**Standard-size hobby servo: product brief**

**Who and why**
- Builders of model cars, boats and aeroplanes need a strong, affordable servo for steering and control surfaces.
- We sell it under our own label through model shops. It must fit the bays, horns and receivers that customers already own.
- Volume: 100,000 a year.

**Performance**
- 8 kg cm at stall and 60° in 0.15 s without load, at 6 V. It must also run from 4.8 V.
- Holds 2 kg cm for minutes at a time.
- Turns 90° for pulses of 1 to 2 ms, fifty a second, and at least 160° with wider pulses.
- Never turns through more than 210° in all, even on a faulty signal.
- Play at the shaft: at most 1.5°.
- Links pull on horns 10 to 25 mm from the shaft axis, from any side.

**Fit**
- Bay opening 41.2 × 20.5 mm, with at most 31 mm of depth below the mounting face.
- The lead's exit may stand out 6 mm at one end.
- Four mounting holes on 49.5 × 10 mm, 4.6 mm across, open to the ends by 2.8 mm slots, in ears 2.5 mm thick for standard grommets.
- Shaft axis 10 mm from the middle of the bay, toward the lead. Shaft end 16.3 mm above the mounting face.
- Horn spline: 25 teeth, 5.9 mm across, 3.9 mm clear of the case. Horn screw: M3.
- Flat three-core lead, about 300 mm, with a keyed three-way plug of 2.54 mm pitch.
- Mass: at most 60 g without the lead.

**Use and service**
- Must stand vibration in the model.
- The owner must be able to change gears with a small screwdriver, without soldering.

**Maker**
- A contract maker of small moulded and machined drives.
- Its finest gear hob is module 0.3, and its broaches cut holes only.

## Design

**1. What the shaft has to carry**

8 kg cm is 0.785 N m. On a 10 mm horn that is a pull of 78 N, and on 20 mm it is 39 N. The short horn therefore sizes the bearings. 60° in 0.15 s is 400°/s, or 67 rpm. The body may fill the bay but not the mounting plate's clearance, so I take 40.7 × 20 mm, which leaves 0.25 mm a side.

**2. Motor upright, at the end away from the lead**

A lying motor would need a right-angle gear stage. Upright, all shafts are parallel and spur gears do. The walls leave 17.2 mm across under the deck, so a can of 17 mm is the largest that fits. I choose a bought brushed motor, 17 × 18 mm, wound for 20,000 rpm free, and 6.75 mN m and 2.7 A at stall. Bridge, shunt and lead leave about 19,300 rpm and 6.15 mN m.

From rest its armature, about 5 g and 11 mm across, adds 7.6 × 10⁻⁸ kg m² × 2,021 rad/s / 0.00615 N m = 0.025 s. That leaves 0.125 s for the 60°, so the shaft must reach 80 rpm.

- Ratio: 208, which gives 19,300 / 208 = 93 rpm, or 557°/s.
- Time from rest: 60 / 557 + 0.025 = 0.133 s.
- Torque: 6.15 mN m × 208 × 0.9⁴ = 0.84 N m, at 90% a stage.

More turns of thinner wire, for 16,000 rpm, would need a ratio of 233 to reach the torque, and then about 0.17 s from rest.

**3. Four stages folded onto two pins**

Three stages are too wide. With 2.67 in the last one, the other two need 8.8 each. An 88-tooth wheel of module 0.3 is 26 mm across, in a cover 17.6 mm wide inside. Four stages fit:

| Stage | Teeth | Module | Centres |
|---|---|---|---|
| 1 | 11:49 | 0.3 | 9 mm |
| 2 | 10:50 | 0.3 | 9 mm |
| 3 | 10:35 | 0.4 | 9 mm |
| 4 | 12:32 | 0.5 | 11 mm |

The first and third gears share a middle pin. The second gear needs its own axis, 9 mm from that pin. It goes directly above the motor, which stands at the same distance. A hood on the deck bridges the motor pinion and carries the outer pin, and the second wheel is hat-shaped to cover the hood.

Hood and tower are cut back to 8.85 mm from the case's middle. The first wheel reaches 8.53 mm, so it drops straight past.

**4. Metal teeth, mixed brass and steel**

At stall the last mesh carries 0.84 / 0.008 = 105 N. Over 3.9 mm of face at module 0.5 that is 54 MPa, times a tooth form factor of about 3.5: some 190 MPa. Moulded nylon teeth would fail; half-hard brass bar, which yields at about 300 MPa, holds a single stall; its fatigue under repeated ones is to be tested. Wheels, output and the lightly loaded motor pinion are brass C360. The three running pinions are 42CrMo4, because each of their teeth meshes more often. Each of these three has its end teeth turned down to bite into its wheel's bore, so no key is needed.

The middle pin takes 105 N from the last mesh and 50 N from the one before, on the same side. At 1.48 mm in diameter it sees about 930 MPa, so it is hardened 100Cr6. Brass bushes spread its end loads into the plastic.

**5. Output on two ball bearings that never take press force**

Two MR106 bearings, 6 × 10 × 2.5 mm, sit 8.8 mm apart between centres. At the motor's full stall the mesh pushes with 112 N, 2.3 mm above the lower one. The shortest horn pulls with 84 N; I take its link just above the shaft's end, 6.7 mm above the upper one.

- Lower, worst direction: 112 × 6.5/8.8 + 84 × 6.7/8.8 = 147 N.
- Upper, worst direction: 112 × 2.3/8.8 + 84 × 15.5/8.8 = 177 N.
- Static rating: 218 N.
- Upper, horn turned 45° and link at a slant: 84 / cos 45° = 119 N of pull, so 239 N.

The lower bearing sits in a skirt under the gear and overlaps it by 0.9 mm, which saves height. Only the outer rings are pressed. The inner rings slide on a 5.99 mm journal and a ribbed spigot of the deck, so cover and output lift off by hand. End play of 0.15 mm keeps the case screws' force off the balls.

**6. Position sensing and end stops**

A 5 kΩ potentiometer sits under the deck in line with the output. Its shaft rises through the hollow spigot into a nylon key in the gear. Its 220° track covers the 180° driven range.

A 2 × 5 mm spring pin in the gear meets lugs in the cover at 95° each way. At stall it pushes with 0.84 / 0.0057 = 147 N. The lugs are 3.2 mm thick and filleted into roof and side wall.

**7. Case in three moulded pieces**

Gears lie above the deck, motor and electronics below, so a gear change undoes no soldered joint. An aluminium case would weigh 13 g × 2.70/1.36 = 26 g and take the servo past 60 g, so it is PA6-GF30. Four 2 × 30 mm screws from below clamp all three pieces. The faceted roof end, its channel and the dimple carry no function here.

**8. Electronics and lead**

An analog controller chip compares each pulse with the potentiometer directly and needs no firmware. It drives a transistor bridge on one FR4 board. The motor's 2.7 A at stall stay within the bridge's 4 A and the plug's 3 A. Reversed at full speed it draws up to twice that for an instant, so the transistors must be rated for peaks of 5.4 A.

A limiter guards against a jammed linkage. A shunt of 0.05 Ω in the bridge's return measures the current, and a comparator switches the bridge off while the mean over some seconds is above 0.7 A. 2 kg cm needs 0.63 A, so it can be held only if the comparator's offset stays below 0.07 A × 0.05 Ω = 3.5 mV; full stall current still flows for moments.
 The motor's tags are soldered into the board and alone set its height; ribs and ledges stand 0.5 mm off. Three folded wires run to the potentiometer. No wire crosses a moving joint. The lead leaves through a soft TPE relief, squeezed by 0.4 mm in the case.

**Making the pieces**

- **Covers, middle case, key, relief:** injection moulded. Draft is 0.5° on the middle case's walls and 1.5° on the covers' outsides, except for the straight 2.5 mm below the ears.
- **Output shaft:** turned in two holdings, gear hobbed, spline milled groove by groove. The spline's module is about 0.22, below the finest hob, and the maker's broaches cut holes only.
- **Wheels and pinions:** turned from bar and hobbed. Pinions are shifted by +0.4 against undercut, wheels by −0.4 to keep the centres.
- **Pins:** cut from wire, hardened and ground; the middle one is knurled at its foot.
- **Pin bushes:** turned and knurled.
- **Control board:** etched, its parts placed and reflowed.
- **Bought:** motor, potentiometer, bearings, stop pin, screws, lead and plug.

**Assembly and service**

1. Press the middle pin into its bush, and the bush into the deck.
2. On the bench, press on the motor pinion. Thread the relief onto the lead, then solder motor, potentiometer wires and lead to the board.
3. Screw the potentiometer under the deck while motor and board lie beside the case; afterwards the board covers its screws.
4. Slide motor and board in, and drive the two motor screws. They carry a locking patch.
5. Press each wheel on its pinion. Fit the first gear, outer pin and second gear.
6. Press stop pin, key and lower bearing into the output gear. Turn the potentiometer to mid track, and lower the output on, stop pin toward the lead.
7. Fit the third gear and grease the train. Press the second bush and the upper bearing into the top cover, and lower it on.
8. Set the trimmer from below so that 1.5 ms is mid travel.
9. Fit relief, bottom cover and four screws.

For a gear change, the owner takes off the horn, removes the four case screws and lifts the top cover. The bottom cover comes loose too, but motor and board stay screwed to the deck.

**Check against the brief**

- **8 kg cm at 6 V:** to be tested; 0.84 N m worked out, so an average below 89% a stage would miss it.
- **0.15 s for 60°:** to be tested; 0.133 s worked out from rest, so drag in the train may take up to 13% of the speed.
- **4.8 V:** to be tested; about 0.67 N m in proportion to voltage.
- **2 kg cm held:** to be tested. It is 0.23 of stall, about 0.63 A on average. The chip gives it in pulses of full current, so it makes 6 V × 0.63 A = 3.8 W of heat.
- **Travel:** gears, stops and sensor allow 180° driven. The response of 90° to pulses of 1 to 2 ms, and whether the control loop settles, are to be tested on a first board.
- **210° limit:** stops at 190°. The blow of an overrun at full speed, estimated at 520 N, is to be tested on the lugs, and on the last mesh and the middle pin, which pass it on at 520 / 147 = 3.5 times their stall load. That is about 670 MPa in the brass and 3,300 MPa in the pin, and both would fail: the stops need a cushion, within the 10° left to the limit at each end, or the train a slipping clutch.
- **Play:** to be tested. The last mesh gives 0.04/8 rad = 0.29°; the whole train is estimated at 1.0°.
- **Horn pull:** missed at the shortest horn. The upper bearing holds 177 N against 218 N with the link square to the horn, but not the 239 N at 45°, so it needs a higher static rating; the plastic seats are to be tested.
- **Bay and depth:** met, 40.7 × 20 mm in 41.2 × 20.5 and 27.5 mm deep of 31. The relief stands out 5.4 mm of 6.
- **Holes, shaft position, spline, horn screw, lead and plug:** met. Holes 4.6 mm on 49.5 × 10 mm, slots 2.8 mm, ears 2.5 mm; axis 10 mm off the middle, shaft end 43.8 − 27.5 = 16.3 mm up; 25 teeth, 5.9 mm across, 3.9 mm clear; M3; 300 mm of lead, keyed plug of 2.54 mm pitch.
- **Mass:** not shown yet, 52 to 55 g by estimate against 60 g; the first servo is to be weighed.
- **Vibration:** to be tested.
- **Gear change:** met, except for the motor pinion, which is pressed on the motor's shaft: the horn's screw, four case screws and no soldering. Question to the buyer: may the owner's gear set leave that pinion out?
- **100,000 a year:** not costed; price and cycle times are to be worked out. Milling 25 spline grooves is the slow step.

Weak spots still open: there are no seals at shaft or seams, so water gets in. For boats they must be added, or the buyer asked whether dry mounting will do. Brass flanks bed in under stall load, so stall is for moments only; if the play then passes 1.5°, the output needs a harder metal.

The gravest is a motor that stays stalled at full current: it would turn 6 V × 2.7 A = 16 W into heat, so a jammed linkage could cause burns or a fire. The limiter brings that down to 6 V × 0.7 A = 4.2 W. Before release a heating test has to set its delay, and to show that 4.2 W does no harm for as long as the linkage stays jammed.

design.py (build123d, millimetres) builds the pieces and their assembly, and ends with product, the parts list, where each made piece names the folder of its shop programs. Its other words: bodies: what moves as one, the first standing still; joins: how the copies of a body hold; joints: a tree, each at 0 in the pose drawn; stops: copies that meet at the end of a range; couples: gears, screws, belts and cables; cables: drawn only; order: each copy with the way it comes from, and how far; show: about six seconds of the product at work; yearly: how many are made in a year; spec: the ratings, loads, sizes and flows of such a product; drives: what moves each axis; tools: tool points with their payload. Part 1 of 2:

FILE: design.py
"""Standard-size analog hobby servo: 8 kg cm and 0.15 s for 60 degrees at 6 V, four metal spur stages."""

import math

from build123d import *


# Case: the section drops into the standard servo bay
CASE_L, CASE_W, CASE_H = 40.7, 20, 39.9
CORNER_R = 1
WALL = 1.2
LOWER_SEAM, UPPER_SEAM = 4.8, 25
SEAM_BREAK = 0.15
DRAFT = 0.5
COVER_DRAFT = 1.5
SCREW_X, SCREW_Y = 17.9, 7.7
SCREW_D, SCREW_L = 2, 30
SCREW_HOLE, SCREW_PILOT, PILOT_FLOOR = 2.3, 1.65, 2
POST_R = 2.1
LEAD_IN, INSIDE_R = 0.3, 0.4
FIT = 0.05  # play a side at the locating rims
CRUSH, CRUSH_R = 0.08, 0.3  # interference across the crush ribs of a moulded seat, and their radius

# Ears: standard servo mount, four holes on 49.5 x 10
EAR_SPAN, EAR_Z, EAR_T = 54.7, 27.5, 2.5
EAR_HOLE, EAR_PITCH_X, EAR_PITCH_Y, EAR_SLOT = 4.6, 49.5, 10, 2.8
EAR_RIB_END, EAR_RIB_W, EAR_RIB_H = 24.2, 2, 0.9
EAR_ROOT_R, EAR_EDGE_R = 0.5, 0.2

# Roof
ROOF_Z, ROOF_EDGE_R = 38.3, 0.6
LEDGE_Z = 34.7
FACET_X, FACET_TURN, FACET_SLOPE, FACET_R = 20, 33, 45, 5
CHANNEL_X, CHANNEL_W, CHANNEL_FLARE = 10.2, 6.4, 10
BOSS_R, BOSS_SLOPE, BOSS_TAPER, BOSS_EDGE_R = 8.3, 41, 18, 0.5
RAMP_TOP, RAMP_FOOT = -14.5, -19.6
SHAFT_HOLE = 6.3
DIMPLE_X, DIMPLE_D, DIMPLE_DEPTH, PIP_D = 7.2, 2.4, 0.3, 1.2

# Bottom cover
BOTTOM_BEVEL = 1.2
SEAT_Z, SEAT_R, SEAT_MOUTH = 1.8, 2.15, 3.8
SEAT_BOSS_R = 3
TAB_W, TAB_T, TAB_H, TAB_X, TAB_PITCH = 2.5, 0.8, 0.8, -0.5, 10
END_TAB_W, END_TAB_Y = 1.4, 4.5

# Gear train, 208:1: module, pinion teeth, wheel teeth and backlash of each stage
STAGE_1, STAGE_2, STAGE_3, STAGE_4 = (0.3, 11, 49, 0.055), (0.3, 10, 50, 0.055), (0.4, 10, 35, 0.03), (0.5, 12, 32, 0.04)
PRESSURE_ANGLE, SHIFT, PINION_THINNING = 20, 0.4, 0.015  # the rest of the backlash comes off the wheel's teeth
OUTPUT_X = -10
MIDDLE_X = OUTPUT_X + STAGE_4[0] * (STAGE_4[1] + STAGE_4[2]) / 2
MOTOR_X = MIDDLE_X + STAGE_1[0] * (STAGE_1[1] + STAGE_1[2]) / 2
MIDDLE_BORE, OUTER_BORE, PIN_FIT = 1.5, 1.2, 0.02  # holes for the two gear pins, and how far under them the pins are ground
PIN_KNURL_L, PIN_CHAMFER, KNURL_BITE = 1.2, 0.2, 0.03  # only the ridges of a knurl stand over its hole, by the bite
PRESS = 0.06  # interference of a pinion's stub teeth in its wheel
END_PLAY, PIN_PLAY = 0.25, 0.2  # of the gears and of their pins, between deck and cover
WHEEL_GAP, PROUD = 0.4, 0.1  # between wheels that overlap; how far a thrust face stands out
EDGE = 0.1  # broken edge of small turned pieces
FIRST_FACE, SECOND_FACE, THIRD_FACE, OUTPUT_FACE = 1, 1.2, 2.3, 3.9
FIRST_BORE, SECOND_BORE, THIRD_BORE = 3, 4, 6
FIRST_Z = 26.1
SECOND_Z = FIRST_Z + FIRST_FACE + WHEEL_GAP
THIRD_Z = SECOND_Z + SECOND_FACE + WHEEL_GAP
HAT_TOP_Z = THIRD_Z + OUTPUT_FACE
TRAIN_TOP = HAT_TOP_Z + WHEEL_GAP + THIRD_FACE
HAT_D, HAT_INSIDE_D, HAT_SKIRT, HAT_TOP_D, HAT_CEILING_D = 9.4, 7.8, 1.7, 6.2, 5
MOTOR_PINION_Z, MOTOR_PINION_L = 25.7, 1.8
BUSH_D, BUSH_L, BUSH_PRESS = 3, 1.5, 0.03  # the interference is that under the knurl's ridges

# Output shaft: standard 25-tooth servo spline with an M3 horn screw
SPLINE_D, SPLINE_TEETH, SPLINE_DEPTH, SPLINE_ANGLE = 5.9, 25, 0.3, 90
SHAFT_TOP, SPLINE_CHAMFER = 43.8, 0.2
NECK_D, NECK_W = 5.2, 0.8  # the spline runs out into a neck, inside the cover's hole
HORN_SCREW, HORN_SINK = 3, 3.5
HORN_TAP_DRILL, HORN_THREAD_L, HORN_DRILL_L = 2.5, 5, 6.5
OUTPUT_Z, SKIRT_D, HUB_D = SECOND_Z, 12.4, 7  # a skirt under the gear holds the lower bearing

BEARING_BORE, BEARING_D, BEARING_W, BALLS = 6, 10, 2.5, 11
UPPER_BEARING_Z, OUTPUT_PLAY = 36.3, 0.15  # the end play keeps the case screws' force off the balls
BEARING_PRESS, SNUG = 0.008, 0.01  # the outer rings are pressed: M6 in the skirt; in the cover, beside its crush ribs
JOURNAL_D, SPIGOT_D, SPIGOT_RIBS_D = 5.99, 5.97, 6  # the inner rings slide on: g6 on the shaft; on the deck's spigot, centred by three ribs
RELIEF_D, RELIEF_DEPTH = 8.6, 0.2
KEY_L, KEY_W, KEY_H = 5, 3.4, 2.2
KEY_RING_H, KEY_TAPER, KEY_RIB_PITCH = 1.1, 7, 1.8

# End stops: they lie beyond the controller's range
TRAVEL, OVERTRAVEL = 90, 5
STOP_PIN_D, STOP_PIN_L, STOP_HOLE_L, STOP_R = 2, 5, 2.5, 5.7
STOP_PIN_WALL, STOP_PIN_SLIT = 0.4, 0.2
LUG_INSIDE_R, LUG_FACE, LUG_T, LUG_ROOT_R = 5.2, 0.3, 3.2, 0.8  # the bearing passes between the lugs

# Deck of the middle case
DECK_Z = UPPER_SEAM - WALL  # its underside
MIDDLE_WALL = 1.4
RIM_T, RIM_H = 0.8, 0.8
SPIGOT_BORE, COLLAR_D, COLLAR_FLAT = 3.2, 7, 2.2
HOOD_R, HOOD_CEILING, HOOD_T, HOOD_WINDOW = 3.6, 27.9, 0.9, 1.15
TOWER_R, TOWER_Z, PIN_FLOOR, PIN_CEILING = 2, 31, 28.7, 37.4
BUSH_BOSS_D, PIN_BOSS_D = 5.2, 3.1  # the outer pin's boss in the cover clears the third wheel's rim
RIB_T, BOARD_RIBS = 0.9, ((2.8, 5.8), (-5, 7))  # x and inner y of the ribs beside the motor and over the board
SOCKET_D = 7

# Motor: 17 mm can
MOTOR_D, MOTOR_L, MOTOR_SHAFT = 17, 18, 1.5
MOTOR_BOSS_D, MOTOR_BOSS_H = 5, 1.5
MOTOR_FIT = 0.01  # play a side at its boss, which sets the first mesh
MOTOR_SCREW_D, MOTOR_SCREW_L, MOTOR_SCREW_Y = 2, 3, 5.75
SPOT_D, SPOT_DEPTH = 4.2, 0.2  # seats of the motor screws' heads
CAN_T, MOTOR_FRONT, MOTOR_CAP, AIR_GAP, ROTOR_PLAY = 0.6, 2.4, 1.6, 0.25, 0.1
ARMATURE_D, ARMATURE_TOP, ARMATURE_L, COMMUTATOR_D = 11, 4.4, 7.6, 3.2
TAG_Y, TAG_W, TAG_T, TAG_L = 5.5, 1.2, 0.3, 2

# Potentiometer
POT_Z, POT_W, POT_H, POT_FLANGE_T = 19.6, 9, 4.4, 0.8
POT_BUSH_D, POT_BUSH_H, POT_SHAFT, POT_BLADE = 5, 3, 3, 1.4
POT_SCREW_D, POT_SCREW_L, POT_SCREW_X, POT_PILOT, POT_BOSS_D = 1.7, 5, 6.2, 1.35, 3.4
WIPER_D, WIPER_TOP, WIPER_T = 7, 2.4, 1.2
POT_LUG_X, POT_LUG_PITCH, POT_LUG_W, POT_LUG_L, POT_WIRE = -3.5, 2, 0.8, 1.5, 0.8
LOOP_X, LOOP_Z, LOOP_R = -2.8, 12.5, 2.5  # centre and radius of the fold in its wires

# Board
BOARD_L, BOARD_W, BOARD_T, BOARD_NOTCH_R = 35.4, 15.4, 0.8, 2.4
MOTOR_PAD_HOLE, WIRE_HOLE = 1.4, 0.8
BOARD_PLAY = 0.5  # the motor alone sets its height: ribs above and ledges below stand this far off
LEAD_PAD_X, LEAD_PAD_Y, LEAD_PAD_PITCH, POT_PAD_X, POT_PAD_Y = -7.5, -1.3, 2.2, -15.8, -1
CHIP_X, CHIP_Y, CHIP_PINS, CHIP_PITCH, CHIP_ROWS = -7.8, 4, 14, 1.27, 2.54  # the controller's zig-zag package

# Lead, strain relief and plug
CORE_D, LEAD_Z = 1.3, 3.4
FLANGE_W, FLANGE_H, FLANGE_T = 7.2, 4.2, 1.3
NOSE_L, NOSE_ROOT, NOSE_TIP = 4.1, (6.2, 3), (5.2, 2.3)
FLASH_W, FLASH_H = 0.2, 0.08  # the seam along each side
NOTCH_W, NOTCH_H, INNER_FLANGE_T = 5.6, 2.8, 0.9
SQUEEZE = 0.4  # the case presses the relief's neck on the lead by this much
PLUG_L, PLUG_W, PLUG_H, PLUG_PITCH, PLUG_KEY, PLUG_ENTRY = 14, 7.9, 2.6, 2.54, 0.7, 3  # JR servo plug
STRAIGHT_X, COIL_X, COIL_R, COIL_TURNS, PLUG_X = -63, -87, 15, 2, -90  # the lead is 300 long

UP = (Align.CENTER, Align.CENTER, Align.MIN)
DOWN = (Align.CENTER, Align.CENTER, Align.MAX)
SCREWS = [(i * SCREW_X, j * SCREW_Y) for i in (-1, 1) for j in (-1, 1)]


def tan(degrees):
    return math.tan(math.radians(degrees))


def sin(degrees):
    return math.sin(math.radians(degrees))


def cos(degrees):
    return math.cos(math.radians(degrees))


def level(z):
    return Plane.XY.offset(z)


BOTTOM_INSET = (UPPER_SEAM - LOWER_SEAM) * tan(DRAFT)
MOUTH_INSET = MIDDLE_WALL - (DECK_Z - LOWER_SEAM) * tan(DRAFT)
FLOOR_INSET = BOTTOM_INSET + (LOWER_SEAM - BOTTOM_BEVEL) * tan(COVER_DRAFT)
ROOF_INSET = (ROOF_Z - EAR_Z) * tan(COVER_DRAFT)
CEILING_Z = ROOF_Z - WALL
END_WALL_X = -CASE_L / 2 + BOTTOM_INSET
KEY_Z = OUTPUT_Z + BEARING_W + RELIEF_DEPTH
NECK_Z = UPPER_BEARING_Z + BEARING_W + RELIEF_DEPTH - OUTPUT_Z
GEAR_FOOT, GEAR_TOP = THIRD_Z - OUTPUT_Z, THIRD_Z + OUTPUT_FACE - OUTPUT_Z
MIDDLE_PIN_Z = FIRST_Z - BUSH_L
UPPER_BUSH_Z = TRAIN_TOP + END_PLAY
MIDDLE_PIN_L = UPPER_BUSH_Z + BUSH_L - PIN_PLAY - MIDDLE_PIN_Z
OUTER_PIN_L = PIN_CEILING - PIN_PLAY - PIN_FLOOR
STOP_PIN_Z = OUTPUT_Z + GEAR_TOP - STOP_HOLE_L
LUG_Z = OUTPUT_Z + GEAR_TOP + WHEEL_GAP


def outline(inset, posts=0.0):
    """The case's section, inset all round; with posts, less a corner post of that radius at each screw."""
    with BuildSketch() as section:
        RectangleRounded(CASE_L - 2 * inset, CASE_W - 2 * inset, max(CORNER_R - inset, 0.3))
        for x, y in SCREWS if posts else ():
            with Locations((x + math.copysign(4 - posts, x), y + math.copysign(4 - posts, y))):
                RectangleRounded(8, 8, posts, mode=Mode.SUBTRACT)
    return section.sketch


def tapered(z0, inset0, z1, inset1, posts=0.0, rounded=None):
    """A drafted prism of the case's section between two heights; rounded: the end (0 or -1) whose edges are filleted."""
    with BuildPart() as prism:
        for z, inset in ((z0, inset0), (z1, inset1)):
            with BuildSketch(level(z)):
                add(outline(inset, posts and posts + inset - min(inset0, inset1)))
        loft(ruled=True)
        if rounded is not None:
            fillet(prism.edges().group_by(Axis.Z)[rounded], INSIDE_R)
    return prism.part


def roof_cuts(inset):
    """What the two facets, their ledges and the channel take off the motor end of the roof."""
    roof, ledge = ROOF_Z - inset, LEDGE_Z - inset
    foot = -inset * tan(FACET_SLOPE / 2)
    brow = foot - (ROOF_Z - LEDGE_Z) / tan(FACET_SLOPE)
    across = Plane((FACET_X, CHANNEL_W / 2, 0), x_dir=(cos(FACET_TURN), sin(FACET_TURN), 0), z_dir=(sin(FACET_TURN), -cos(FACET_TURN), 0))
    with BuildPart() as facet:
        with BuildSketch(across) as side:
            Polygon((brow - 4, roof), (brow, roof), (foot, ledge), (12, ledge), (12, roof + 3), (brow - 4, roof + 3), align=None)
            fillet(side.vertices().sort_by_distance((brow, roof, 0))[0], FACET_R - inset)
        extrude(amount=14, both=True)
        split(bisect_by=Plane.XZ, keep=Keep.BOTTOM)
    fall = math.degrees(math.atan2(ROOF_Z - LEDGE_Z, FACET_X - CHANNEL_X))
    with BuildPart() as channel:
        with BuildSketch(Plane((CHANNEL_X, 0, ROOF_Z), x_dir=(0, 1, 0), z_dir=(cos(fall), 0, -sin(fall)))):
            half = CHANNEL_W / 2 + inset
            Polygon((-half, -inset), (half, -inset), (half + 6 * tan(CHANNEL_FLARE), 6), (-half - 6 * tan(CHANNEL_FLARE), 6), align=None)
        extrude(amount=13, both=True)
        split(bisect_by=level(ledge))
    return [facet.part, facet.part.mirror(Plane.XZ), channel.part]


def shaft_boss():
    """The cone round the shaft, drawn out into a ramp toward the lead end."""
    with BuildPart() as boss:
        for z in (ROOF_Z - 0.2, CASE_H):
            r = BOSS_R - (z - ROOF_Z) * tan(BOSS_SLOPE)
            touch = (OUTPUT_X - r * sin(BOSS_TAPER), r * cos(BOSS_TAPER))
            tail = (-CASE_L / 2, touch[1] - (touch[0] + CASE_L / 2) * tan(BOSS_TAPER))
            with BuildSketch(level(z)):
                with BuildLine():
                    Polyline(touch, tail, (tail[0], -tail[1]), (touch[0], -touch[1]))
                    ThreePointArc((touch[0], -touch[1]), (OUTPUT_X + r, 0), touch)
                make_face()
        loft(ruled=True)
        with BuildSketch(Plane.XZ):
            with BuildLine():
                rise, run = CASE_H - ROOF_Z, RAMP_TOP - RAMP_FOOT
                r = (run**2 + rise**2) / (2 * rise)
                ramp = CenterArc((RAMP_TOP, CASE_H - r), r, 90, 50)
                Polyline(ramp @ 1, (-CASE_L, CASE_H + 1), (RAMP_TOP, CASE_H + 1), ramp @ 0)
            make_face()
        extrude(amount=CASE_W, both=True, mode=Mode.SUBTRACT)
        brow = [e for e in boss.edges() if e.bounding_box().max.Z > CASE_H - 0.01 and (e @ 0.5).Z > ROOF_Z + 0.5 and (abs((e @ 0.5).Y) > 1 or (e @ 0.5).X > OUTPUT_X)]
        fillet([e for e in brow if e.bounding_box().size.X > 1], BOSS_EDGE_R)
    return boss.part


def ear_plate():
    """Both ears, with their open holes and softened upper edges."""
    with BuildPart() as ears:
        with BuildSketch(level(EAR_Z)):
            RectangleRounded(EAR_SPAN, CASE_W, CORNER_R)
        extrude(amount=EAR_T, taper=COVER_DRAFT)
        with BuildSketch(level(EAR_Z)):
            with GridLocations(EAR_PITCH_X, EAR_PITCH_Y, 2, 2):
                Circle(EAR_HOLE / 2)
            with GridLocations(EAR_SPAN, EAR_PITCH_Y, 2, 2):
                Rectangle(EAR_SPAN - EAR_PITCH_X, EAR_SLOT)
        extrude(amount=EAR_T, mode=Mode.SUBTRACT)
        fillet(ears.edges().group_by(Axis.Z)[-1], EAR_EDGE_R)
    return ears.part


def top_skin():
    """The top cover's outside, solid."""
    with BuildPart() as skin:
        add(tapered(EAR_Z, 0, ROOF_Z, ROOF_INSET))
        *facets, channel = roof_cuts(0)
        add(facets, mode=Mode.SUBTRACT)
        # The roof's edge is rounded along both sides, down the facets, and across the lead end
        brow = skin.edges().filter_by(lambda e: (e @ 0.5).Z > LEDGE_Z + EDGE)
        fillet(brow.filter_by(lambda e: min(abs((e @ k).Y) for k in (0, 1)) > CASE_W / 2 - CORNER_R and e.bounding_box().size.X > CORNER_R), ROOF_EDGE_R)
        add(channel, mode=Mode.SUBTRACT)
        add(shaft_boss())
        with BuildSketch(level(UPPER_SEAM)):
            add(outline(0))
        extrude(amount=EAR_Z - UPPER_SEAM)
        chamfer(skin.edges().group_by(Axis.Z)[0], SEAM_BREAK)
        add(ear_plate())
        with BuildSketch(Plane.XZ):
            root = CASE_L / 2 - EAR_T * tan(COVER_DRAFT) - 0.02
            with Locations((0, EAR_Z + EAR_T - 0.01)):
                Rectangle(2 * (root + EAR_ROOT_R) - 0.1, EAR_ROOT_R, align=(Align.CENTER, Align.MIN))
            with Locations(*[(i * (root + EAR_ROOT_R), EAR_Z + EAR_T - 0.01 + EAR_ROOT_R) for i in (-1, 1)]):
                Circle(EAR_ROOT_R, mode=Mode.SUBTRACT)
        extrude(amount=CASE_W / 2 - CORNER_R - 0.1, both=True)
        with BuildSketch(level(EAR_Z + EAR_T)):
            RectangleRounded(2 * EAR_RIB_END, EAR_RIB_W, 0.7)
        extrude(amount=EAR_RIB_H, taper=8)
        fillet(skin.edges().filter_by_position(Axis.Z, EAR_Z + EAR_T + EAR_RIB_H - 0.01, EAR_Z + EAR_T + EAR_RIB_H + 0.01).filter_by(lambda e: abs((e @ 0.5).X) > CASE_L / 2), 0.3)
        with BuildSketch(level(ROOF_Z)):
            with Locations((DIMPLE_X, 0)):
                Circle(DIMPLE_D / 2)
        extrude(amount=-DIMPLE_DEPTH, taper=30, mode=Mode.SUBTRACT)
        with Locations((DIMPLE_X, 0, ROOF_Z - DIMPLE_DEPTH)):
            Cone(PIP_D / 2, PIP_D / 3, DIMPLE_DEPTH - 0.1, align=UP)
    return skin.part


def turned(profile):
    """A solid of revolution about z from (radius, z) corners."""
    with BuildPart() as solid:
        with BuildSketch(Plane.XZ):
            Polygon(*profile, align=None)
        revolve(axis=Axis.Z)
    return solid.part


def seat(d, depth, lead_in=LEAD_IN, draft=0):
    """A blind seat from z = 0 upward, with a lead-in at its mouth."""
    return turned([(0, 0), (d / 2 + lead_in, 0), (d / 2, lead_in), (d / 2 - depth * tan(draft), depth), (0, depth)])


def crush_rib(length):
    """A round rib from z = 0 upward, with a lead-in at its top."""
    return turned([(0, 0), (CRUSH_R, 0), (CRUSH_R, length - LEAD_IN), (CRUSH_R / 2, length), (0, length)])


def lug_section(middle, root, length):
    """A stop lug that stands out that far from a wall, with a fillet on each side of its root."""
    with BuildSketch() as lug:
        with Locations((middle, root + LEAD_IN)):
            Rectangle(LUG_T, length, align=(Align.CENTER, Align.MAX))
            Rectangle(LUG_T + 2 * LUG_ROOT_R, LUG_ROOT_R + LEAD_IN, align=(Align.CENTER, Align.MAX))
        with Locations(*[(middle + i * (LUG_T / 2 + LUG_ROOT_R), root - LUG_ROOT_R) for i in (-1, 1)]):
            Circle(LUG_ROOT_R, mode=Mode.SUBTRACT)
    return lug.sketch


def stop_lugs():
    """Two blocks about the output, filleted into side wall and roof; each cradles the stop pin."""
    pin = Vector(STOP_R * sin(OVERTRAVEL), STOP_R * cos(OVERTRAVEL))
    middle, wall = pin.X + LUG_FACE + LUG_T / 2, CASE_W / 2 - WALL - (LUG_Z - UPPER_SEAM) * tan(COVER_DRAFT)
    with BuildPart() as lugs:
        with BuildSketch(level(LUG_Z)):
            add(lug_section(middle, wall, wall))
        extrude(amount=CEILING_Z - LUG_Z)
        with BuildSketch(Plane.XZ):
            add(lug_section(middle, CEILING_Z, LUG_ROOT_R))
        extrude(amount=-wall)
        with BuildSketch(level(LUG_Z)):
            Circle(LUG_INSIDE_R)
            Rectangle(CASE_W, 2 * LUG_INSIDE_R * cos(45))
        extrude(amount=CASE_H - LUG_Z, mode=Mode.SUBTRACT)
        with Locations((pin.X - FIT, pin.Y, LUG_Z)):
            Cylinder(STOP_PIN_D / 2 + FIT, UPPER_BEARING_Z - LUG_Z, align=UP, mode=Mode.SUBTRACT)
        mirror(about=Plane.XZ)
    return lugs.part


def gear_room(inset, posts=0.0, rounded=None):
    """The room under the roof, that far inside the skin."""
    with BuildPart() as room:
        top = ROOF_Z - inset
        add(tapered(UPPER_SEAM, inset, top, inset + (top - UPPER_SEAM) * tan(COVER_DRAFT), posts, rounded))
        add(roof_cuts(inset), mode=Mode.SUBTRACT)
    return room.part


def make_top_cover():
    with BuildPart() as cover:
        add(top_skin())
        add(gear_room(WALL, POST_R, -1), mode=Mode.SUBTRACT)
        # Bosses for the bearing and the two gear pins
        for x, d, z in ((OUTPUT_X, BEARING_D + 2 * WALL, UPPER_BEARING_Z), (MIDDLE_X, BUSH_BOSS_D, UPPER_BUSH_Z + PROUD), (MOTOR_X, PIN_BOSS_D, UPPER_BUSH_Z)):
            with BuildSketch(level(z)):
                with Locations((x, 0)):
                    Circle(d / 2)
            extrude(amount=CEILING_Z + 0.2 - z, taper=-COVER_DRAFT)
        # Lugs that stop the output beyond each end of its travel
        with Locations((OUTPUT_X, 0)):
            add(stop_lugs())
        # The bearing's outer ring stops on a shoulder; a relief clears the inner one
        with Locations((OUTPUT_X, 0, UPPER_BEARING_Z)):
            add(seat(BEARING_D - SNUG, BEARING_W), mode=Mode.SUBTRACT)
            Cylinder(RELIEF_D / 2, BEARING_W + RELIEF_DEPTH, align=UP, mode=Mode.SUBTRACT)
            Cylinder(SHAFT_HOLE / 2, CASE_H - UPPER_BEARING_Z, align=UP, mode=Mode.SUBTRACT)
        with Locations(Location((OUTPUT_X, 0, UPPER_BEARING_Z + BEARING_W), (180, 0, 0))):
            with PolarLocations((BEARING_D - CRUSH) / 2 + CRUSH_R, 3):
                add(crush_rib(BEARING_W - LEAD_IN))
        with Locations((MIDDLE_X, 0, UPPER_BUSH_Z + PROUD)):
            add(seat(BUSH_D - BUSH_PRESS, BUSH_L - PROUD, 0.2), mode=Mode.SUBTRACT)
        with Locations((MOTOR_X, 0, UPPER_BUSH_Z)):
            add(seat(OUTER_BORE, PIN_CEILING - UPPER_BUSH_Z), mode=Mode.SUBTRACT)
        # Pilot holes for the case screws, deeper under the high end of the roof
        for x, y in SCREWS:
            with Locations((x, y, UPPER_SEAM)):
                add(seat(SCREW_PILOT, (LEDGE_Z if x > 0 else ROOF_Z) - PILOT_FLOOR - UPPER_SEAM, draft=DRAFT), mode=Mode.SUBTRACT)
    return cover.part


def make_middle_case():
    with BuildPart() as case:
        add(tapered(LOWER_SEAM, BOTTOM_INSET, UPPER_SEAM, 0))
        chamfer(case.edges().group_by(Axis.Z)[0], SEAM_BREAK)
        add(tapered(LOWER_SEAM, MOUTH_INSET, DECK_Z, MIDDLE_WALL, POST_R, -1), mode=Mode.SUBTRACT)
        # Rim that locates the top cover
        add(tapered(UPPER_SEAM, WALL + FIT, UPPER_SEAM + RIM_H, WALL + 2 * FIT, POST_R + FIT))
        with BuildSketch(level(UPPER_SEAM)):
            add(outline(WALL + FIT + RIM_T, POST_R + FIT + RIM_T))
        extrude(amount=RIM_H, mode=Mode.SUBTRACT)
        # Collar and ribbed spigot for the lower bearing; the flat clears the first gear
        with BuildSketch(level(UPPER_SEAM)):
            with Locations((OUTPUT_X, 0)):
                Circle(COLLAR_D / 2)
            split(bisect_by=Plane.YZ.offset(OUTPUT_X + COLLAR_FLAT), keep=Keep.BOTTOM)
        extrude(amount=OUTPUT_Z - UPPER_SEAM, taper=1)
        top = OUTPUT_Z + BEARING_W - RELIEF_DEPTH
        with Locations((OUTPUT_X, 0)):
            add(turned([(0, UPPER_SEAM), (SPIGOT_D / 2 + 0.05, UPPER_SEAM), (SPIGOT_D / 2, OUTPUT_Z), (SPIGOT_D / 2, top - LEAD_IN), (SPIGOT_D / 2 - LEAD_IN, top), (0, top)]))
        with Locations((OUTPUT_X, 0, UPPER_SEAM)):
            with PolarLocations(SPIGOT_RIBS_D / 2 - CRUSH_R, 3, 60):
                add(crush_rib(top - LEAD_IN - UPPER_SEAM))
        # Boss for the middle pin's bush
        with BuildSketch(level(UPPER_SEAM)):
            with Locations((MIDDLE_X, 0)):
                Circle(BUSH_BOSS_D / 2)
        extrude(amount=FIRST_Z - PROUD - UPPER_SEAM, taper=COVER_DRAFT)
        with Locations(Location((MIDDLE_X, 0, FIRST_Z - PROUD), (180, 0, 0))):
            add(seat(BUSH_D - BUSH_PRESS, BUSH_L - PROUD, 0.2), mode=Mode.SUBTRACT)
        # Hood over the motor pinion and its tower for the outer pin; both are cut back, so that the first gear drops straight past
        for z, r, end in ((UPPER_SEAM, HOOD_R, HOOD_CEILING + HOOD_T), (HOOD_CEILING, TOWER_R, TOWER_Z)):
            with BuildSketch(level(z)):
                with Locations((MOTOR_X, 0)):
                    Circle(r)
                split(bisect_by=Plane.YZ.offset(MOTOR_X - HOOD_WINDOW + (z - UPPER_SEAM) * tan(DRAFT)), keep=Keep.TOP)
            extrude(amount=end - z, taper=DRAFT)
        with Locations((MOTOR_X, 0)):
            add(pinion_room(), mode=Mode.SUBTRACT)
        with Locations(Location((MOTOR_X, 0, TOWER_Z), (180, 0, 0))):
            add(seat(OUTER_BORE, TOWER_Z - PIN_FLOOR, PIN_CHAMFER), mode=Mode.SUBTRACT)
        with Locations(*[(MOTOR_X, j * MOTOR_SCREW_Y, UPPER_SEAM) for j in (-1, 1)]):
            CounterBoreHole(MOTOR_SCREW_D / 2 + 0.1, SPOT_D / 2, SPOT_DEPTH, WALL)
        # Socket, screw bosses and webs for the potentiometer
        with BuildSketch(level(POT_Z)):
            with Locations((OUTPUT_X, 0)):
                Circle(SOCKET_D / 2)
                Rectangle(RIB_T, CASE_W - 2 * WALL)
                Rectangle(2 * POT_SCREW_X, RIB_T)
                Rectangle(CASE_L / 2 - WALL + OUTPUT_X, RIB_T, align=(Align.MAX, Align.CENTER))
                with GridLocations(2 * POT_SCREW_X, 0, 2, 1):
                    Circle(POT_BOSS_D / 2)
        extrude(amount=DECK_Z - POT_Z, taper=-DRAFT)
        with Locations((OUTPUT_X, 0, POT_Z)):
            add(seat(POT_BUSH_D + 2 * FIT, POT_BUSH_H + FIT), mode=Mode.SUBTRACT)
            Cone(SPIGOT_BORE / 2 + 0.12, SPIGOT_BORE / 2, top - POT_Z, align=UP, mode=Mode.SUBTRACT)
            with GridLocations(2 * POT_SCREW_X, 0, 2, 1):
                add(seat(POT_PILOT, POT_SCREW_L - POT_FLANGE_T + 0.5, 0.2), mode=Mode.SUBTRACT)
        # Ribs that guide the motor in and keep the board down
        rib_z = LOWER_SEAM + BOARD_T + BOARD_PLAY
        with BuildSketch(level(rib_z)):
            for x, y in BOARD_RIBS:
                with Locations((x, y)):
                    Rectangle(RIB_T, CASE_W / 2 - WALL + 0.2 - y, align=(Align.CENTER, Align.MIN))
            mirror(about=Plane.XZ)
        extrude(amount=DECK_Z - rib_z, taper=-DRAFT)
        with Locations(*[(x, y, LOWER_SEAM) for x, y in SCREWS]):
            Cone(SCREW_HOLE / 2 + 0.13, SCREW_HOLE / 2 - 0.05, UPPER_SEAM - LOWER_SEAM, align=UP, mode=Mode.SUBTRACT)
    return case.part


def pinion_room():
    """The motor's pilot hole in the deck and the room above it, under the hood."""
    r = MOTOR_BOSS_D / 2 + MOTOR_FIT
    return turned([(0, DECK_Z), (r + LEAD_IN, DECK_Z), (r, DECK_Z + LEAD_IN), (r, UPPER_SEAM + LEAD_IN), (r - 0.15, HOOD_CEILING), (0, HOOD_CEILING)])


def lead_notch():
    """The notch for the strain relief in the bottom cover's end wall."""
    with BuildPart() as notch:
        with BuildSketch(Plane.YZ.offset(END_WALL_X - 0.5)):
            with Locations((0, LEAD_Z - NOTCH_H / 2)):
                RectangleRounded(NOTCH_W, NOTCH_H + 1, 0.4, align=(Align.CENTER, Align.MIN))
        extrude(amount=WALL + 1)
    return notch.part


def boss_steps():
    """The top of the bottom cover's tray, whose corner posts are as slim as the middle case's."""
    return tapered(LOWER_SEAM - BOARD_PLAY, BOTTOM_INSET + WALL + FIT, LOWER_SEAM, BOTTOM_INSET + WALL, POST_R)


def make_bottom_cover():
    x, y = CASE_L / 2, CASE_W / 2
    with BuildPart() as cover:
        add(tapered(BOTTOM_BEVEL, FLOOR_INSET, LOWER_SEAM, BOTTOM_INSET))
        add(tapered(0, FLOOR_INSET + BOTTOM_BEVEL, BOTTOM_BEVEL, FLOOR_INSET))
        add(tapered(WALL, FLOOR_INSET + WALL, LOWER_SEAM, BOTTOM_INSET + WALL, SEAT_BOSS_R, 0), mode=Mode.SUBTRACT)
        # The screw bosses step down to ledges where they reach under the board
        add(boss_steps(), mode=Mode.SUBTRACT)
        # Corner recesses for the screw heads
        with BuildSketch():
            with Locations((SCREW_X, SCREW_Y)):
                Circle(SEAT_R)
            Polygon((x - SEAT_MOUTH, y), (SCREW_X - SEAT_R * cos(30), SCREW_Y + SEAT_R * sin(30)), (SCREW_X + SEAT_R * sin(30), SCREW_Y - SEAT_R * cos(30)), (x, y - SEAT_MOUTH), (x, y), align=None)
            mirror(about=Plane.XZ)
            mirror(about=Plane.YZ)
        extrude(amount=SEAT_Z, mode=Mode.SUBTRACT)
        # Tabs that locate it in the middle case
        tab_x, tab_y = x - MOUTH_INSET - FIT - TAB_T / 2, y - MOUTH_INSET - FIT - TAB_T / 2
        with BuildSketch(level(LOWER_SEAM)) as tabs:
            with Locations((TAB_X, 0)):
                with GridLocations(TAB_PITCH, 2 * tab_y, 3, 2):
                    Rectangle(TAB_W, TAB_T)
            with GridLocations(2 * tab_x, 2 * END_TAB_Y, 2, 2):
                Rectangle(TAB_T, END_TAB_W)
        extrude(tabs.sketch, amount=TAB_H, taper=5)
        extrude(tabs.sketch, amount=WALL - LOWER_SEAM, taper=-1)
        add(lead_notch(), mode=Mode.SUBTRACT)
        with Locations(*[(x, y, SEAT_Z) for x, y in SCREWS]):
            Cylinder(SCREW_HOLE / 2, LOWER_SEAM - SEAT_Z, align=UP, mode=Mode.SUBTRACT)
    return cover.part


def lead_slot(length):
    """The way of the flat lead through the strain relief."""
    with BuildPart() as slot:
        with BuildSketch(Plane.YZ):
            SlotOverall(3 * CORE_D, CORE_D)
        extrude(amount=length / 2, both=True)
    return slot.part


def make_strain_relief():
    """Along x, from the outer face of the end wall; its neck is drawn free, higher than the notch."""
    groove = WALL + 2 * FIT
    with BuildPart() as relief:
        for x, (w, h) in ((-FLANGE_T, NOSE_ROOT), (-FLANGE_T - NOSE_L, NOSE_TIP)):
            with BuildSketch(Plane.YZ.offset(x)):
                RectangleRounded(w, h, 0.4)
        loft()
        for x, t, w, h in ((-FLANGE_T, FLANGE_T, FLANGE_W, FLANGE_H), (0, groove, NOTCH_W, NOTCH_H + SQUEEZE), (groove, INNER_FLANGE_T, FLANGE_W, FLANGE_H)):
            with BuildSketch(Plane.YZ.offset(x)):
                RectangleRounded(w, h, 0.4)
            extrude(amount=t)
        with BuildSketch():
            with BuildLine():
                side = [(0, FLANGE_W), (-FLANGE_T, FLANGE_W), (-FLANGE_T, NOSE_ROOT[0]), (-FLANGE_T - NOSE_L, NOSE_TIP[0])]
                Polyline(*[(x, j * (w / 2 + FLASH_H)) for j in (1, -1) for x, w in side[::j]], close=True)
            make_face()
        extrude(amount=FLASH_W / 2, both=True)
        add(lead_slot(CASE_W), mode=Mode.SUBTRACT)
    return relief.part


def tip_radius(module, teeth, shift, *_):
    return module * (teeth / 2 + 1 + shift)


def tooth_gap(module, teeth, shift, backlash, angle=PRESSURE_ANGLE):
    """The room between two involute teeth, centred on x and open past the tips."""
    pitch = module * teeth / 2
    base, root, tip = pitch * cos(angle), pitch + module * (shift - 1.25), tip_radius(module, teeth, shift) + 0.02

    def flank(r, side):
        lean = math.acos(min(base / r, 1))
        tooth = (module * (math.pi / 2 + 2 * shift * tan(angle)) - backlash) / (2 * pitch) + tan(angle) - math.radians(angle) - math.tan(lean) + lean
        return r * math.cos(math.pi / teeth - tooth), side * r * math.sin(math.pi / teeth - tooth)

    start = max(base, root)
    with BuildSketch() as gap:
        with BuildLine():
            for side in (-1, 1):
                Spline(*[flank(start + (tip - start) * (k / 4) ** 1.5, side) for k in range(5)])
                if base > root:
                    Line(flank(root, side), flank(base, side))
            for r in (root, tip):
                ThreePointArc(flank(r, -1), (r, 0), flank(r, 1))
        make_face()
    return gap.sketch


def tooth_gaps(z0, z1, module, teeth, shift, backlash):
    """What the hob takes out between two heights; a tooth stands on x."""
    with BuildPart() as gap:
        with BuildSketch(level(z0)):
            add(tooth_gap(module, teeth, shift, backlash))
        extrude(amount=z1 - z0)
    return [place * gap.part for place in PolarLocations(0, teeth, half_tooth(teeth)).local_locations]


def half_tooth(teeth):
    return 180 / teeth


def pinion_of(stage):
    return stage[0], stage[1], SHIFT, PINION_THINNING


def wheel_of(stage):
    return stage[0], stage[2], -SHIFT, round(stage[3] - PINION_THINNING, 3)


def gear(outside, bore, teeth):
    """A turned blank, from its outer and inner profiles (both from z = 0 upward), with hobbed teeth."""
    with BuildPart() as piece:
        add(turned(outside + bore[::-1]))
        add(tooth_gaps(0, outside[-1][1], *teeth), mode=Mode.SUBTRACT)
    return piece.part


def plain_bore(d, length):
    """A through bore with a lead-in at its top."""
    return [(d / 2, 0), (d / 2, length - EDGE), (d / 2 + EDGE, length)]


def running_bore(d, length, below, above):
    """The bore for a gear pin, with a lead-in at each end."""
    return [(d / 2 + below, 0), (d / 2, below), (d / 2, length - above), (d / 2 + above, length)]


def pinion_blank(stage, stub_d, stub_l, length, bore, lead_in=LEAD_IN):
    """The teeth of the upper end are turned down to a stub, which bites into the wheel's bore."""
    r, stub = tip_radius(*pinion_of(stage)), (stub_d + PRESS) / 2
    return [(r, 0), (r, length - stub_l), (stub, length - stub_l), (stub, length - EDGE), (stub - EDGE, length)], running_bore(bore, length, lead_in, lead_in)


def wheel_blank(stage, bore, face):
    r = tip_radius(*wheel_of(stage))
    return [(r, 0), (r, face)], plain_bore(bore, face)


HAT_H, HAT_CEILING = HAT_TOP_Z - SECOND_Z, TOWER_Z + PROUD - SECOND_Z
BLANKS = {
    "motor pinion": ([(tip_radius(*pinion_of(STAGE_1)), z) for z in (0, MOTOR_PINION_L)], plain_bore(MOTOR_SHAFT, MOTOR_PINION_L)),
    "first wheel": wheel_blank(STAGE_1, FIRST_BORE, FIRST_FACE),
    "first pinion": pinion_blank(STAGE_2, FIRST_BORE, FIRST_FACE, THIRD_Z - FIRST_Z, MIDDLE_BORE, PIN_CHAMFER),
    "second wheel": (
        [(tip_radius(*wheel_of(STAGE_2)), 0), (tip_radius(*wheel_of(STAGE_2)), SECOND_FACE), (HAT_D / 2, SECOND_FACE), (HAT_D / 2, HAT_SKIRT + 0.5), (HAT_TOP_D / 2, HAT_CEILING + 0.5), (HAT_TOP_D / 2, HAT_H)],
        [(HAT_INSIDE_D / 2, 0), (HAT_INSIDE_D / 2, HAT_SKIRT), (HAT_CEILING_D / 2, HAT_CEILING), (SECOND_BORE / 2, HAT_CEILING), *plain_bore(SECOND_BORE, HAT_H)[1:]],
    ),
    "second pinion": pinion_blank(STAGE_3, SECOND_BORE, HAT_TOP_Z - TOWER_Z, TRAIN_TOP - TOWER_Z, OUTER_BORE),
    "third wheel": wheel_blank(STAGE_3, THIRD_BORE, THIRD_FACE),
    "third pinion": pinion_blank(STAGE_4, THIRD_BORE, THIRD_FACE, TRAIN_TOP - THIRD_Z, MIDDLE_BORE),
}


def make_motor_pinion():
    return gear(*BLANKS["motor pinion"], pinion_of(STAGE_1))


def make_first_wheel():
    return gear(*BLANKS["first wheel"], wheel_of(STAGE_1))


def make_first_pinion():
    return gear(*BLANKS["first pinion"], pinion_of(STAGE_2))


def make_second_wheel():
    """Hat-shaped: it covers the hood of the deck."""
    return gear(*BLANKS["second wheel"], wheel_of(STAGE_2))


def make_second_pinion():
    return gear(*BLANKS["second pinion"], pinion_of(STAGE_3))


def make_third_wheel():
    return gear(*BLANKS["third wheel"], wheel_of(STAGE_3))


def make_third_pinion():
    return gear(*BLANKS["third pinion"], pinion_of(STAGE_4))


def output_profile():
    """The output shaft's outside, from its skirt to the end of the spline."""
    r, journal, spline = tip_radius(*wheel_of(STAGE_4)), JOURNAL_D / 2, SPLINE_D / 2
    shoulder, end, top = (z - OUTPUT_Z for z in (UPPER_BEARING_Z - OUTPUT_PLAY, UPPER_BEARING_Z + BEARING_W, SHAFT_TOP))
    wheel = [(SKIRT_D / 2, 0), (SKIRT_D / 2, GEAR_FOOT), (r, GEAR_FOOT), (r, GEAR_TOP)]
    return wheel + [(HUB_D / 2, GEAR_TOP), (HUB_D / 2, shoulder), (journal, shoulder), (journal, end), (spline, NECK_Z), (spline, top - SPLINE_CHAMFER), (spline - SPLINE_CHAMFER, top)]


def spline_corners():
    """The V grooves of the spline, open past its tips, as the corners of one star."""
    root, pitch = SPLINE_D / 2 - SPLINE_DEPTH, 360 / SPLINE_TEETH
    point = root * sin(SPLINE_ANGLE / 2) / sin(SPLINE_ANGLE / 2 - pitch / 2)
    return [(r * cos(k * pitch + turn), r * sin(k * pitch + turn)) for k in range(SPLINE_TEETH) for r, turn in ((root, 0), (point, pitch / 2))]


def make_output_shaft():
    top = SHAFT_TOP - OUTPUT_Z
    with BuildPart() as shaft:
        add(turned([(0, 0), *output_profile(), (0, top)]))
        add(tooth_gaps(GEAR_FOOT, GEAR_TOP, *wheel_of(STAGE_4)), mode=Mode.SUBTRACT)
        with BuildSketch(level(NECK_Z)):
            Circle(HUB_D / 2)
            Polygon(*spline_corners(), align=None, mode=Mode.SUBTRACT)
        extrude(amount=top - NECK_Z, mode=Mode.SUBTRACT)
        with BuildSketch(level(NECK_Z)):
            Circle(HUB_D / 2)
            Circle(NECK_D / 2, mode=Mode.SUBTRACT)
        extrude(amount=NECK_W, mode=Mode.SUBTRACT)
        # Recess for the lower bearing, pocket for the key and hole for the stop pin
        add(seat(BEARING_D - BEARING_PRESS, BEARING_W), mode=Mode.SUBTRACT)
        Cylinder(RELIEF_D / 2, BEARING_W + RELIEF_DEPTH, align=UP, mode=Mode.SUBTRACT)
        with BuildSketch(level(KEY_Z - OUTPUT_Z)):
            SlotOverall(KEY_L, KEY_W)
        extrude(amount=KEY_H, mode=Mode.SUBTRACT)
        with Locations((-STOP_R, 0, GEAR_TOP)):
            Cylinder(STOP_PIN_D / 2, STOP_HOLE_L, align=DOWN, mode=Mode.SUBTRACT)
        # M3 for the horn screw
        thread, drill, sink = HORN_SCREW / 2, HORN_TAP_DRILL / 2, HORN_SINK / 2
        add(turned([(0, top), (sink, top), (thread, top - sink + thread), (thread, top - HORN_THREAD_L), (drill, top - HORN_THREAD_L), (drill, top - HORN_DRILL_L), (0, top - HORN_DRILL_L - drill / tan(59))]), mode=Mode.SUBTRACT)
    return shaft.part


def make_pot_key():
    """Couples the potentiometer's blade to the output; a crush ring outside and ribs in the slot take up the play."""
    with BuildPart() as key:
        with BuildSketch():
            SlotOverall(KEY_L + CRUSH, KEY_W + CRUSH)
        extrude(amount=KEY_RING_H)
        extrude(key.faces().sort_by(Axis.Z)[-1], amount=KEY_H - KEY_RING_H, taper=KEY_TAPER)
        with BuildSketch():
            Rectangle(POT_SHAFT + 2 * FIT, POT_BLADE + FIT)
        extrude(amount=KEY_H, mode=Mode.SUBTRACT)
        chamfer(key.faces().sort_by(Axis.Z)[0].inner_wires()[0].edges(), LEAD_IN)
        with Locations(Location((0, 0, KEY_H), (180, 0, 0))):
            with GridLocations(KEY_RIB_PITCH, POT_BLADE - CRUSH + 2 * CRUSH_R, 2, 2):
                add(crush_rib(KEY_H - LEAD_IN))
    return key.part


def pin_profile(d, length, chamfer_l):
    return [(0, 0), (d / 2 - chamfer_l, 0), (d / 2, chamfer_l), (d / 2, length - chamfer_l), (d / 2 - chamfer_l, length), (0, length)]


def knurled_pin_profile(d):
    """The middle pin at that shank size. Its foot is knurled to bite into the lower bush, and is drawn over the ridges"""
    r = (MIDDLE_BORE + KNURL_BITE) / 2
    return [(0, 0), (r - PIN_CHAMFER, 0), (r, PIN_CHAMFER), (r, PIN_KNURL_L), (d / 2, PIN_KNURL_L), *pin_profile(d, MIDDLE_PIN_L, PIN_CHAMFER)[3:]]


def make_middle_pin():
    return turned(knurled_pin_profile(MIDDLE_BORE - PIN_FIT))


def make_outer_pin():
    return turned(pin_profile(OUTER_BORE - PIN_FIT, OUTER_PIN_L, PIN_CHAMFER))


def bush_blank():
    """Its outside is knurled, to hold in the plastic; the ridges are left off"""
    return [(BUSH_D / 2 - 2 * EDGE, 0), (BUSH_D / 2, 2 * EDGE), (BUSH_D / 2, BUSH_L)], running_bore(MIDDLE_BORE, BUSH_L, EDGE, LEAD_IN)


def make_pin_bush():
    outside, bore = bush_blank()
    return turned(outside + bore[::-1])


MOTOR_PADS = [(MOTOR_X, j * TAG_Y) for j in (1, -1)]
LEAD_PADS = [(LEAD_PAD_X, LEAD_PAD_Y + j * LEAD_PAD_PITCH) for j in (1, 0, -1)]
POT_PADS = [(POT_PAD_X, POT_PAD_Y + j * POT_LUG_PITCH) for j in (1, 0, -1)]
CHIP_PADS = [(CHIP_X + (k - (CHIP_PINS - 1) / 2) * CHIP_PITCH, CHIP_Y + (k % 2 - 0.5) * CHIP_ROWS) for k in range(CHIP_PINS)]


def make_control_board():
    with BuildPart() as board:
        with BuildSketch():
            Rectangle(BOARD_L, BOARD_W)
            with Locations(*SCREWS):
                Circle(BOARD_NOTCH_R, mode=Mode.SUBTRACT)
            with Locations(*MOTOR_PADS):
                Circle(MOTOR_PAD_HOLE / 2, mode=Mode.SUBTRACT)
            with Locations(*LEAD_PADS, *POT_PADS, *CHIP_PADS):
                Circle(WIRE_HOLE / 2, mode=Mode.SUBTRACT)
        extrude(amount=BOARD_T)
    return board.part


# Bought parts


def make_motor_can():
    """Can, magnets, end cap and tags; z = 0 is the front face."""
    foot = DECK_Z - MOTOR_L - LOWER_SEAM - BOARD_T
    with BuildPart() as can:
        Cylinder(MOTOR_D / 2, MOTOR_L, align=DOWN)
        fillet(can.edges().group_by(Axis.Z)[-1], 0.6)
        Cylinder(MOTOR_BOSS_D / 2, MOTOR_BOSS_H, align=UP)
        chamfer(can.edges().group_by(Axis.Z)[-1], LEAD_IN)
        with Locations((0, 0, -MOTOR_FRONT)):
            Cylinder(MOTOR_D / 2 - CAN_T, MOTOR_L - MOTOR_FRONT - MOTOR_CAP, align=DOWN, mode=Mode.SUBTRACT)
        with BuildSketch(level(-ARMATURE_TOP + 1)):
            Circle(MOTOR_D / 2 - CAN_T / 2)
            Circle(ARMATURE_D / 2 + AIR_GAP, mode=Mode.SUBTRACT)
            Rectangle(MOTOR_D / 4, MOTOR_D, mode=Mode.SUBTRACT)
        extrude(amount=-ARMATURE_L - 2)
        with Locations((0, 0, MOTOR_BOSS_H)):
            Cylinder(MOTOR_SHAFT / 2 + 0.02, MOTOR_BOSS_H + MOTOR_L - CAN_T, align=DOWN, mode=Mode.SUBTRACT)
        with GridLocations(0, 2 * MOTOR_SCREW_Y, 1, 2):
            Cylinder(MOTOR_SCREW_D / 2, MOTOR_FRONT, align=DOWN, mode=Mode.SUBTRACT)
        with Locations(*[(0, j * TAG_Y, -MOTOR_L) for j in (-1, 1)]):
            Box(2 * TAG_W, TAG_T, foot, align=DOWN)
            Box(TAG_W, TAG_T, TAG_L, align=DOWN)
    return can.part


def make_motor_rotor():
    """Shaft, three-pole armature, windings and commutator."""
    end = -MOTOR_L + CAN_T + ROTOR_PLAY
    with BuildPart() as rotor:
        with Locations((0, 0, end)):
            add(turned(pin_profile(MOTOR_SHAFT, MOTOR_PINION_Z + MOTOR_PINION_L - DECK_Z - end, EDGE)))
        # The knurled seat of the pinion, over its ridges
        with Locations((0, 0, MOTOR_PINION_Z - DECK_Z)):
            Cylinder((MOTOR_SHAFT + KNURL_BITE) / 2, MOTOR_PINION_L - EDGE, align=UP)
        with BuildSketch(level(-ARMATURE_TOP)):
            Circle(ARMATURE_D / 2)
            with PolarLocations(ARMATURE_D / 2, 3):
                Rectangle(ARMATURE_D / 2, 1.2, mode=Mode.SUBTRACT)
        extrude(amount=-ARMATURE_L)
        with BuildSketch(level(-ARMATURE_TOP + 1.2)):
            with PolarLocations(ARMATURE_D / 4, 3, 60):
                RectangleRounded(ARMATURE_D / 4, ARMATURE_D / 3, 0.6)
        extrude(amount=-ARMATURE_L - 2.4)
        with Locations((0, 0, -MOTOR_FRONT - ROTOR_PLAY)):
            Cylinder(COMMUTATOR_D / 2, MOTOR_L - MOTOR_FRONT - MOTOR_CAP - 2 * ROTOR_PLAY, align=DOWN)
    return rotor.part


def make_pot_body():
    """z = 0 is the mounting face."""
    with BuildPart() as pot:
        with BuildSketch():
            RectangleRounded(POT_W, POT_W, 0.8)
            SlotCenterToCenter(2 * POT_SCREW_X, POT_BOSS_D)
            with GridLocations(2 * POT_SCREW_X, 0, 2, 1):
                Circle(POT_SCREW_D / 2 + 0.1, mode=Mode.SUBTRACT)
        extrude(amount=-POT_FLANGE_T)
        with BuildSketch(level(-POT_FLANGE_T)):
            RectangleRounded(POT_W, POT_W, 0.8)
        extrude(amount=-POT_H)
        Cylinder(POT_BUSH_D / 2, POT_BUSH_H, align=UP)
        chamfer(pot.edges().group_by(Axis.Z)[-1], LEAD_IN)
        with Locations((0, 0, -WIPER_TOP + FIT)):
            Cylinder(WIPER_D / 2 + LEAD_IN, WIPER_T + 2 * FIT, align=DOWN, mode=Mode.SUBTRACT)
            Cylinder(POT_SHAFT / 2 + 0.02, WIPER_TOP + POT_BUSH_H, align=UP, mode=Mode.SUBTRACT)
        with Locations((POT_LUG_X, 0, -POT_FLANGE_T - POT_H)):
            with GridLocations(0, POT_LUG_PITCH, 1, 3):
                Box(TAG_T, POT_LUG_W, POT_LUG_L, align=DOWN)
    return pot.part


def make_pot_shaft():
    blade_z, top = KEY_Z - END_PLAY - POT_Z, KEY_Z + KEY_H - LEAD_IN - POT_Z
    with BuildPart() as shaft:
        with Locations((0, 0, -WIPER_TOP)):
            Cylinder(WIPER_D / 2, WIPER_T, align=DOWN)
            Cylinder(POT_SHAFT / 2, WIPER_TOP + top, align=UP)
        with Locations((0, 0, blade_z)):
            with GridLocations(0, POT_BLADE + POT_SHAFT, 1, 2):
                Box(POT_SHAFT, POT_SHAFT, top, align=UP, mode=Mode.SUBTRACT)
        chamfer(shaft.edges().group_by(Axis.Z)[-1], LEAD_IN)
    return shaft.part

def bearing_ring(outer):
    """One ring of a miniature ball bearing; the balls go with the inner one, and cage and shields are left off"""
    bore, outside, width = BEARING_BORE, BEARING_D, BEARING_W
    pitch, section = (bore + outside) / 4, (outside - bore) / 2
    ball, land = 0.3 * section, 0.22 * section
    r0, r1 = (pitch + land, outside / 2) if outer else (bore / 2, pitch - land)
    with BuildPart() as ring:
        with BuildSketch(Plane.XZ) as cut:
            with Locations((r0, 0)):
                Rectangle(r1 - r0, width, align=(Align.MIN, Align.MIN))
            chamfer(cut.vertices().group_by(Axis.X)[-outer], EDGE)
            with Locations((pitch, width / 2)):
                Circle(ball + (0.01 if outer else -0.03), mode=Mode.SUBTRACT)
        revolve(axis=Axis.Z)
        if not outer:
            with Locations((0, 0, width / 2)):
                with PolarLocations(pitch, BALLS, 180 / BALLS):
                    Sphere(ball)
    return ring.part


def make_upper_inner_ring():
    return bearing_ring(False)


def make_upper_outer_ring():
    return bearing_ring(True)


def make_lower_inner_ring():
    return bearing_ring(False)


def make_lower_outer_ring():
    return bearing_ring(True)


def make_stop_pin():
    """A slotted spring pin as it sits in its hole; the slit faces away from the shaft."""
    with BuildPart() as pin:
        add(turned(pin_profile(STOP_PIN_D, STOP_PIN_L, 0.2)))
        with BuildSketch():
            Circle(STOP_PIN_D / 2 - STOP_PIN_WALL)
            Rectangle(STOP_PIN_D, STOP_PIN_SLIT, align=(Align.MAX, Align.CENTER))
        extrude(amount=STOP_PIN_L, mode=Mode.SUBTRACT)
    return pin.part


def pan_screw(d, length, head_d, head_h, tip_d, tip_l):
    """A cross-recessed pan head screw; z = 0 is the face that bears."""
    with BuildPart() as screw:
        with BuildSketch(Plane.XZ):
            with BuildLine():
                rim, crown = (head_d / 2, 0.5 * head_h), (0.3 * head_d, head_h)
                Polyline(crown, (0, head_h), (0, -length), (tip_d / 2, -length), (d / 2, tip_l - length), (d / 2, 0), (head_d / 2, 0), rim)
                RadiusArc(crown, rim, 0.75 * head_h)
            make_face()
        revolve(axis=Axis.Z)
        for plane in (Plane.XZ, Plane.YZ):
            with BuildSketch(plane):
                Polygon((-0.55 * d, head_h), (-0.15 * d, 0.25 * head_h), (0.15 * d, 0.25 * head_h), (0.55 * d, head_h), align=None)
            extrude(amount=0.12 * d, both=True, mode=Mode.SUBTRACT)
    return screw.part


def make_case_screw():
    return pan_screw(SCREW_D, SCREW_L, 3.8, 1.66, 0.4, 1.6)


def make_motor_screw():
    return pan_screw(MOTOR_SCREW_D, MOTOR_SCREW_L, 4, 1.6, 1.5, 0.24)


def make_pot_screw():
    return pan_screw(POT_SCREW_D, POT_SCREW_L, 3.2, 1.41, 0.3, 1.36)


def make_plug():
    """Three-way servo socket along x, keyed by two chamfers; the lead enters at x = 0."""
    with BuildPart() as plug:
        with BuildSketch(Plane.YZ) as section:
            Rectangle(PLUG_W, PLUG_H, align=(Align.CENTER, Align.MIN))
            chamfer(section.vertices().group_by(Axis.Y)[0], PLUG_KEY)
        extrude(amount=PLUG_L)
        for j in (-1, 0, 1):
            with Locations((0, j * PLUG_PITCH, PLUG_H / 2)):
                Box(2 * PLUG_ENTRY, CORE_D + 0.2, CORE_D + 0.2, mode=Mode.SUBTRACT)
                with Locations((PLUG_L, 0, 0)):
                    Box(PLUG_L, 0.9, 0.9, mode=Mode.SUBTRACT)
                with Locations((PLUG_L / 2, 0, PLUG_H / 2)):
                    Box(PLUG_L / 4, 1.4, 0.8, mode=Mode.SUBTRACT)
    return plug.part


def on_axis(x, z, turn=0, flipped=False):
    return Location((x, 0, z), (0, 0, turn)) * Location((0, 0, 0), (180 * flipped, 0, 0))


def lead_core(j):
    """From its pad under the board through the strain relief and the coil to the plug; j = 1 is the core at the back."""
    y, away, rise = j * CORE_D, [-1, 0, 0], CORE_D + FIT
    way = [([*LEAD_PADS[1 - j], LOWER_SEAM - CORE_D / 2], away)]
    way += [([x, y, LEAD_Z], away) for x in (END_WALL_X + WALL + INNER_FLANGE_T, END_WALL_X - FLANGE_T - NOSE_L)]
    way += [([STRAIGHT_X, y, LEAD_Z + LEAD_IN], away)]
    slant = 60
    way += [([(STRAIGHT_X + COIL_X) / 2 - y * sin(slant), -COIL_R / 2 + y * cos(slant), LEAD_Z + LEAD_IN], [-cos(slant), -sin(slant), 0])]
    for turn in range(0, 360 * COIL_TURNS + 1, 45):
        r = COIL_R - y
        way.append(([COIL_X - r * sin(turn), -r * cos(turn), CORE_D / 2 + rise * (COIL_TURNS - turn / 360)], [-cos(turn), sin(turn), 0]))
    way += [([PLUG_X - COIL_R / 2 + y, -COIL_R / 2, CORE_D / 2], [0, 1, 0])]
    way += [([PLUG_X + x, -j * PLUG_PITCH, PLUG_H / 2], [1, 0, 0]) for x in (0, PLUG_ENTRY)]
    return [["case", point, direction] for point, direction in way]


def pot_wire(j):
    """From its lug to its pad, with a fold that lets motor and board come right out and lie beside the case."""
    lug_x, lug_z, pad_z = OUTPUT_X + POT_LUG_X, POT_Z - POT_FLANGE_T - POT_H - POT_LUG_L, LOWER_SEAM + BOARD_T
    down, out, back, y = [0, 0, -1], [1, 0, 0], [-1, 0, 0], POT_PADS[1 - j][1]
    way = [([lug_x, j * POT_LUG_PITCH, lug_z], down), ([lug_x + LOOP_R, j * POT_LUG_PITCH, lug_z - LOOP_R], out)]
    fold = [(LOOP_X, LOOP_Z + LOOP_R, out), (LOOP_X + LOOP_R, LOOP_Z, down), (LOOP_X - LOOP_R, pad_z + LOOP_R, back), (POT_PAD_X + LOOP_R, pad_z + LOOP_R, back), (POT_PAD_X, pad_z, down)]
    return [["case", point, direction] for point, direction in way + [([x, y, z], direction) for x, z, direction in fold]]
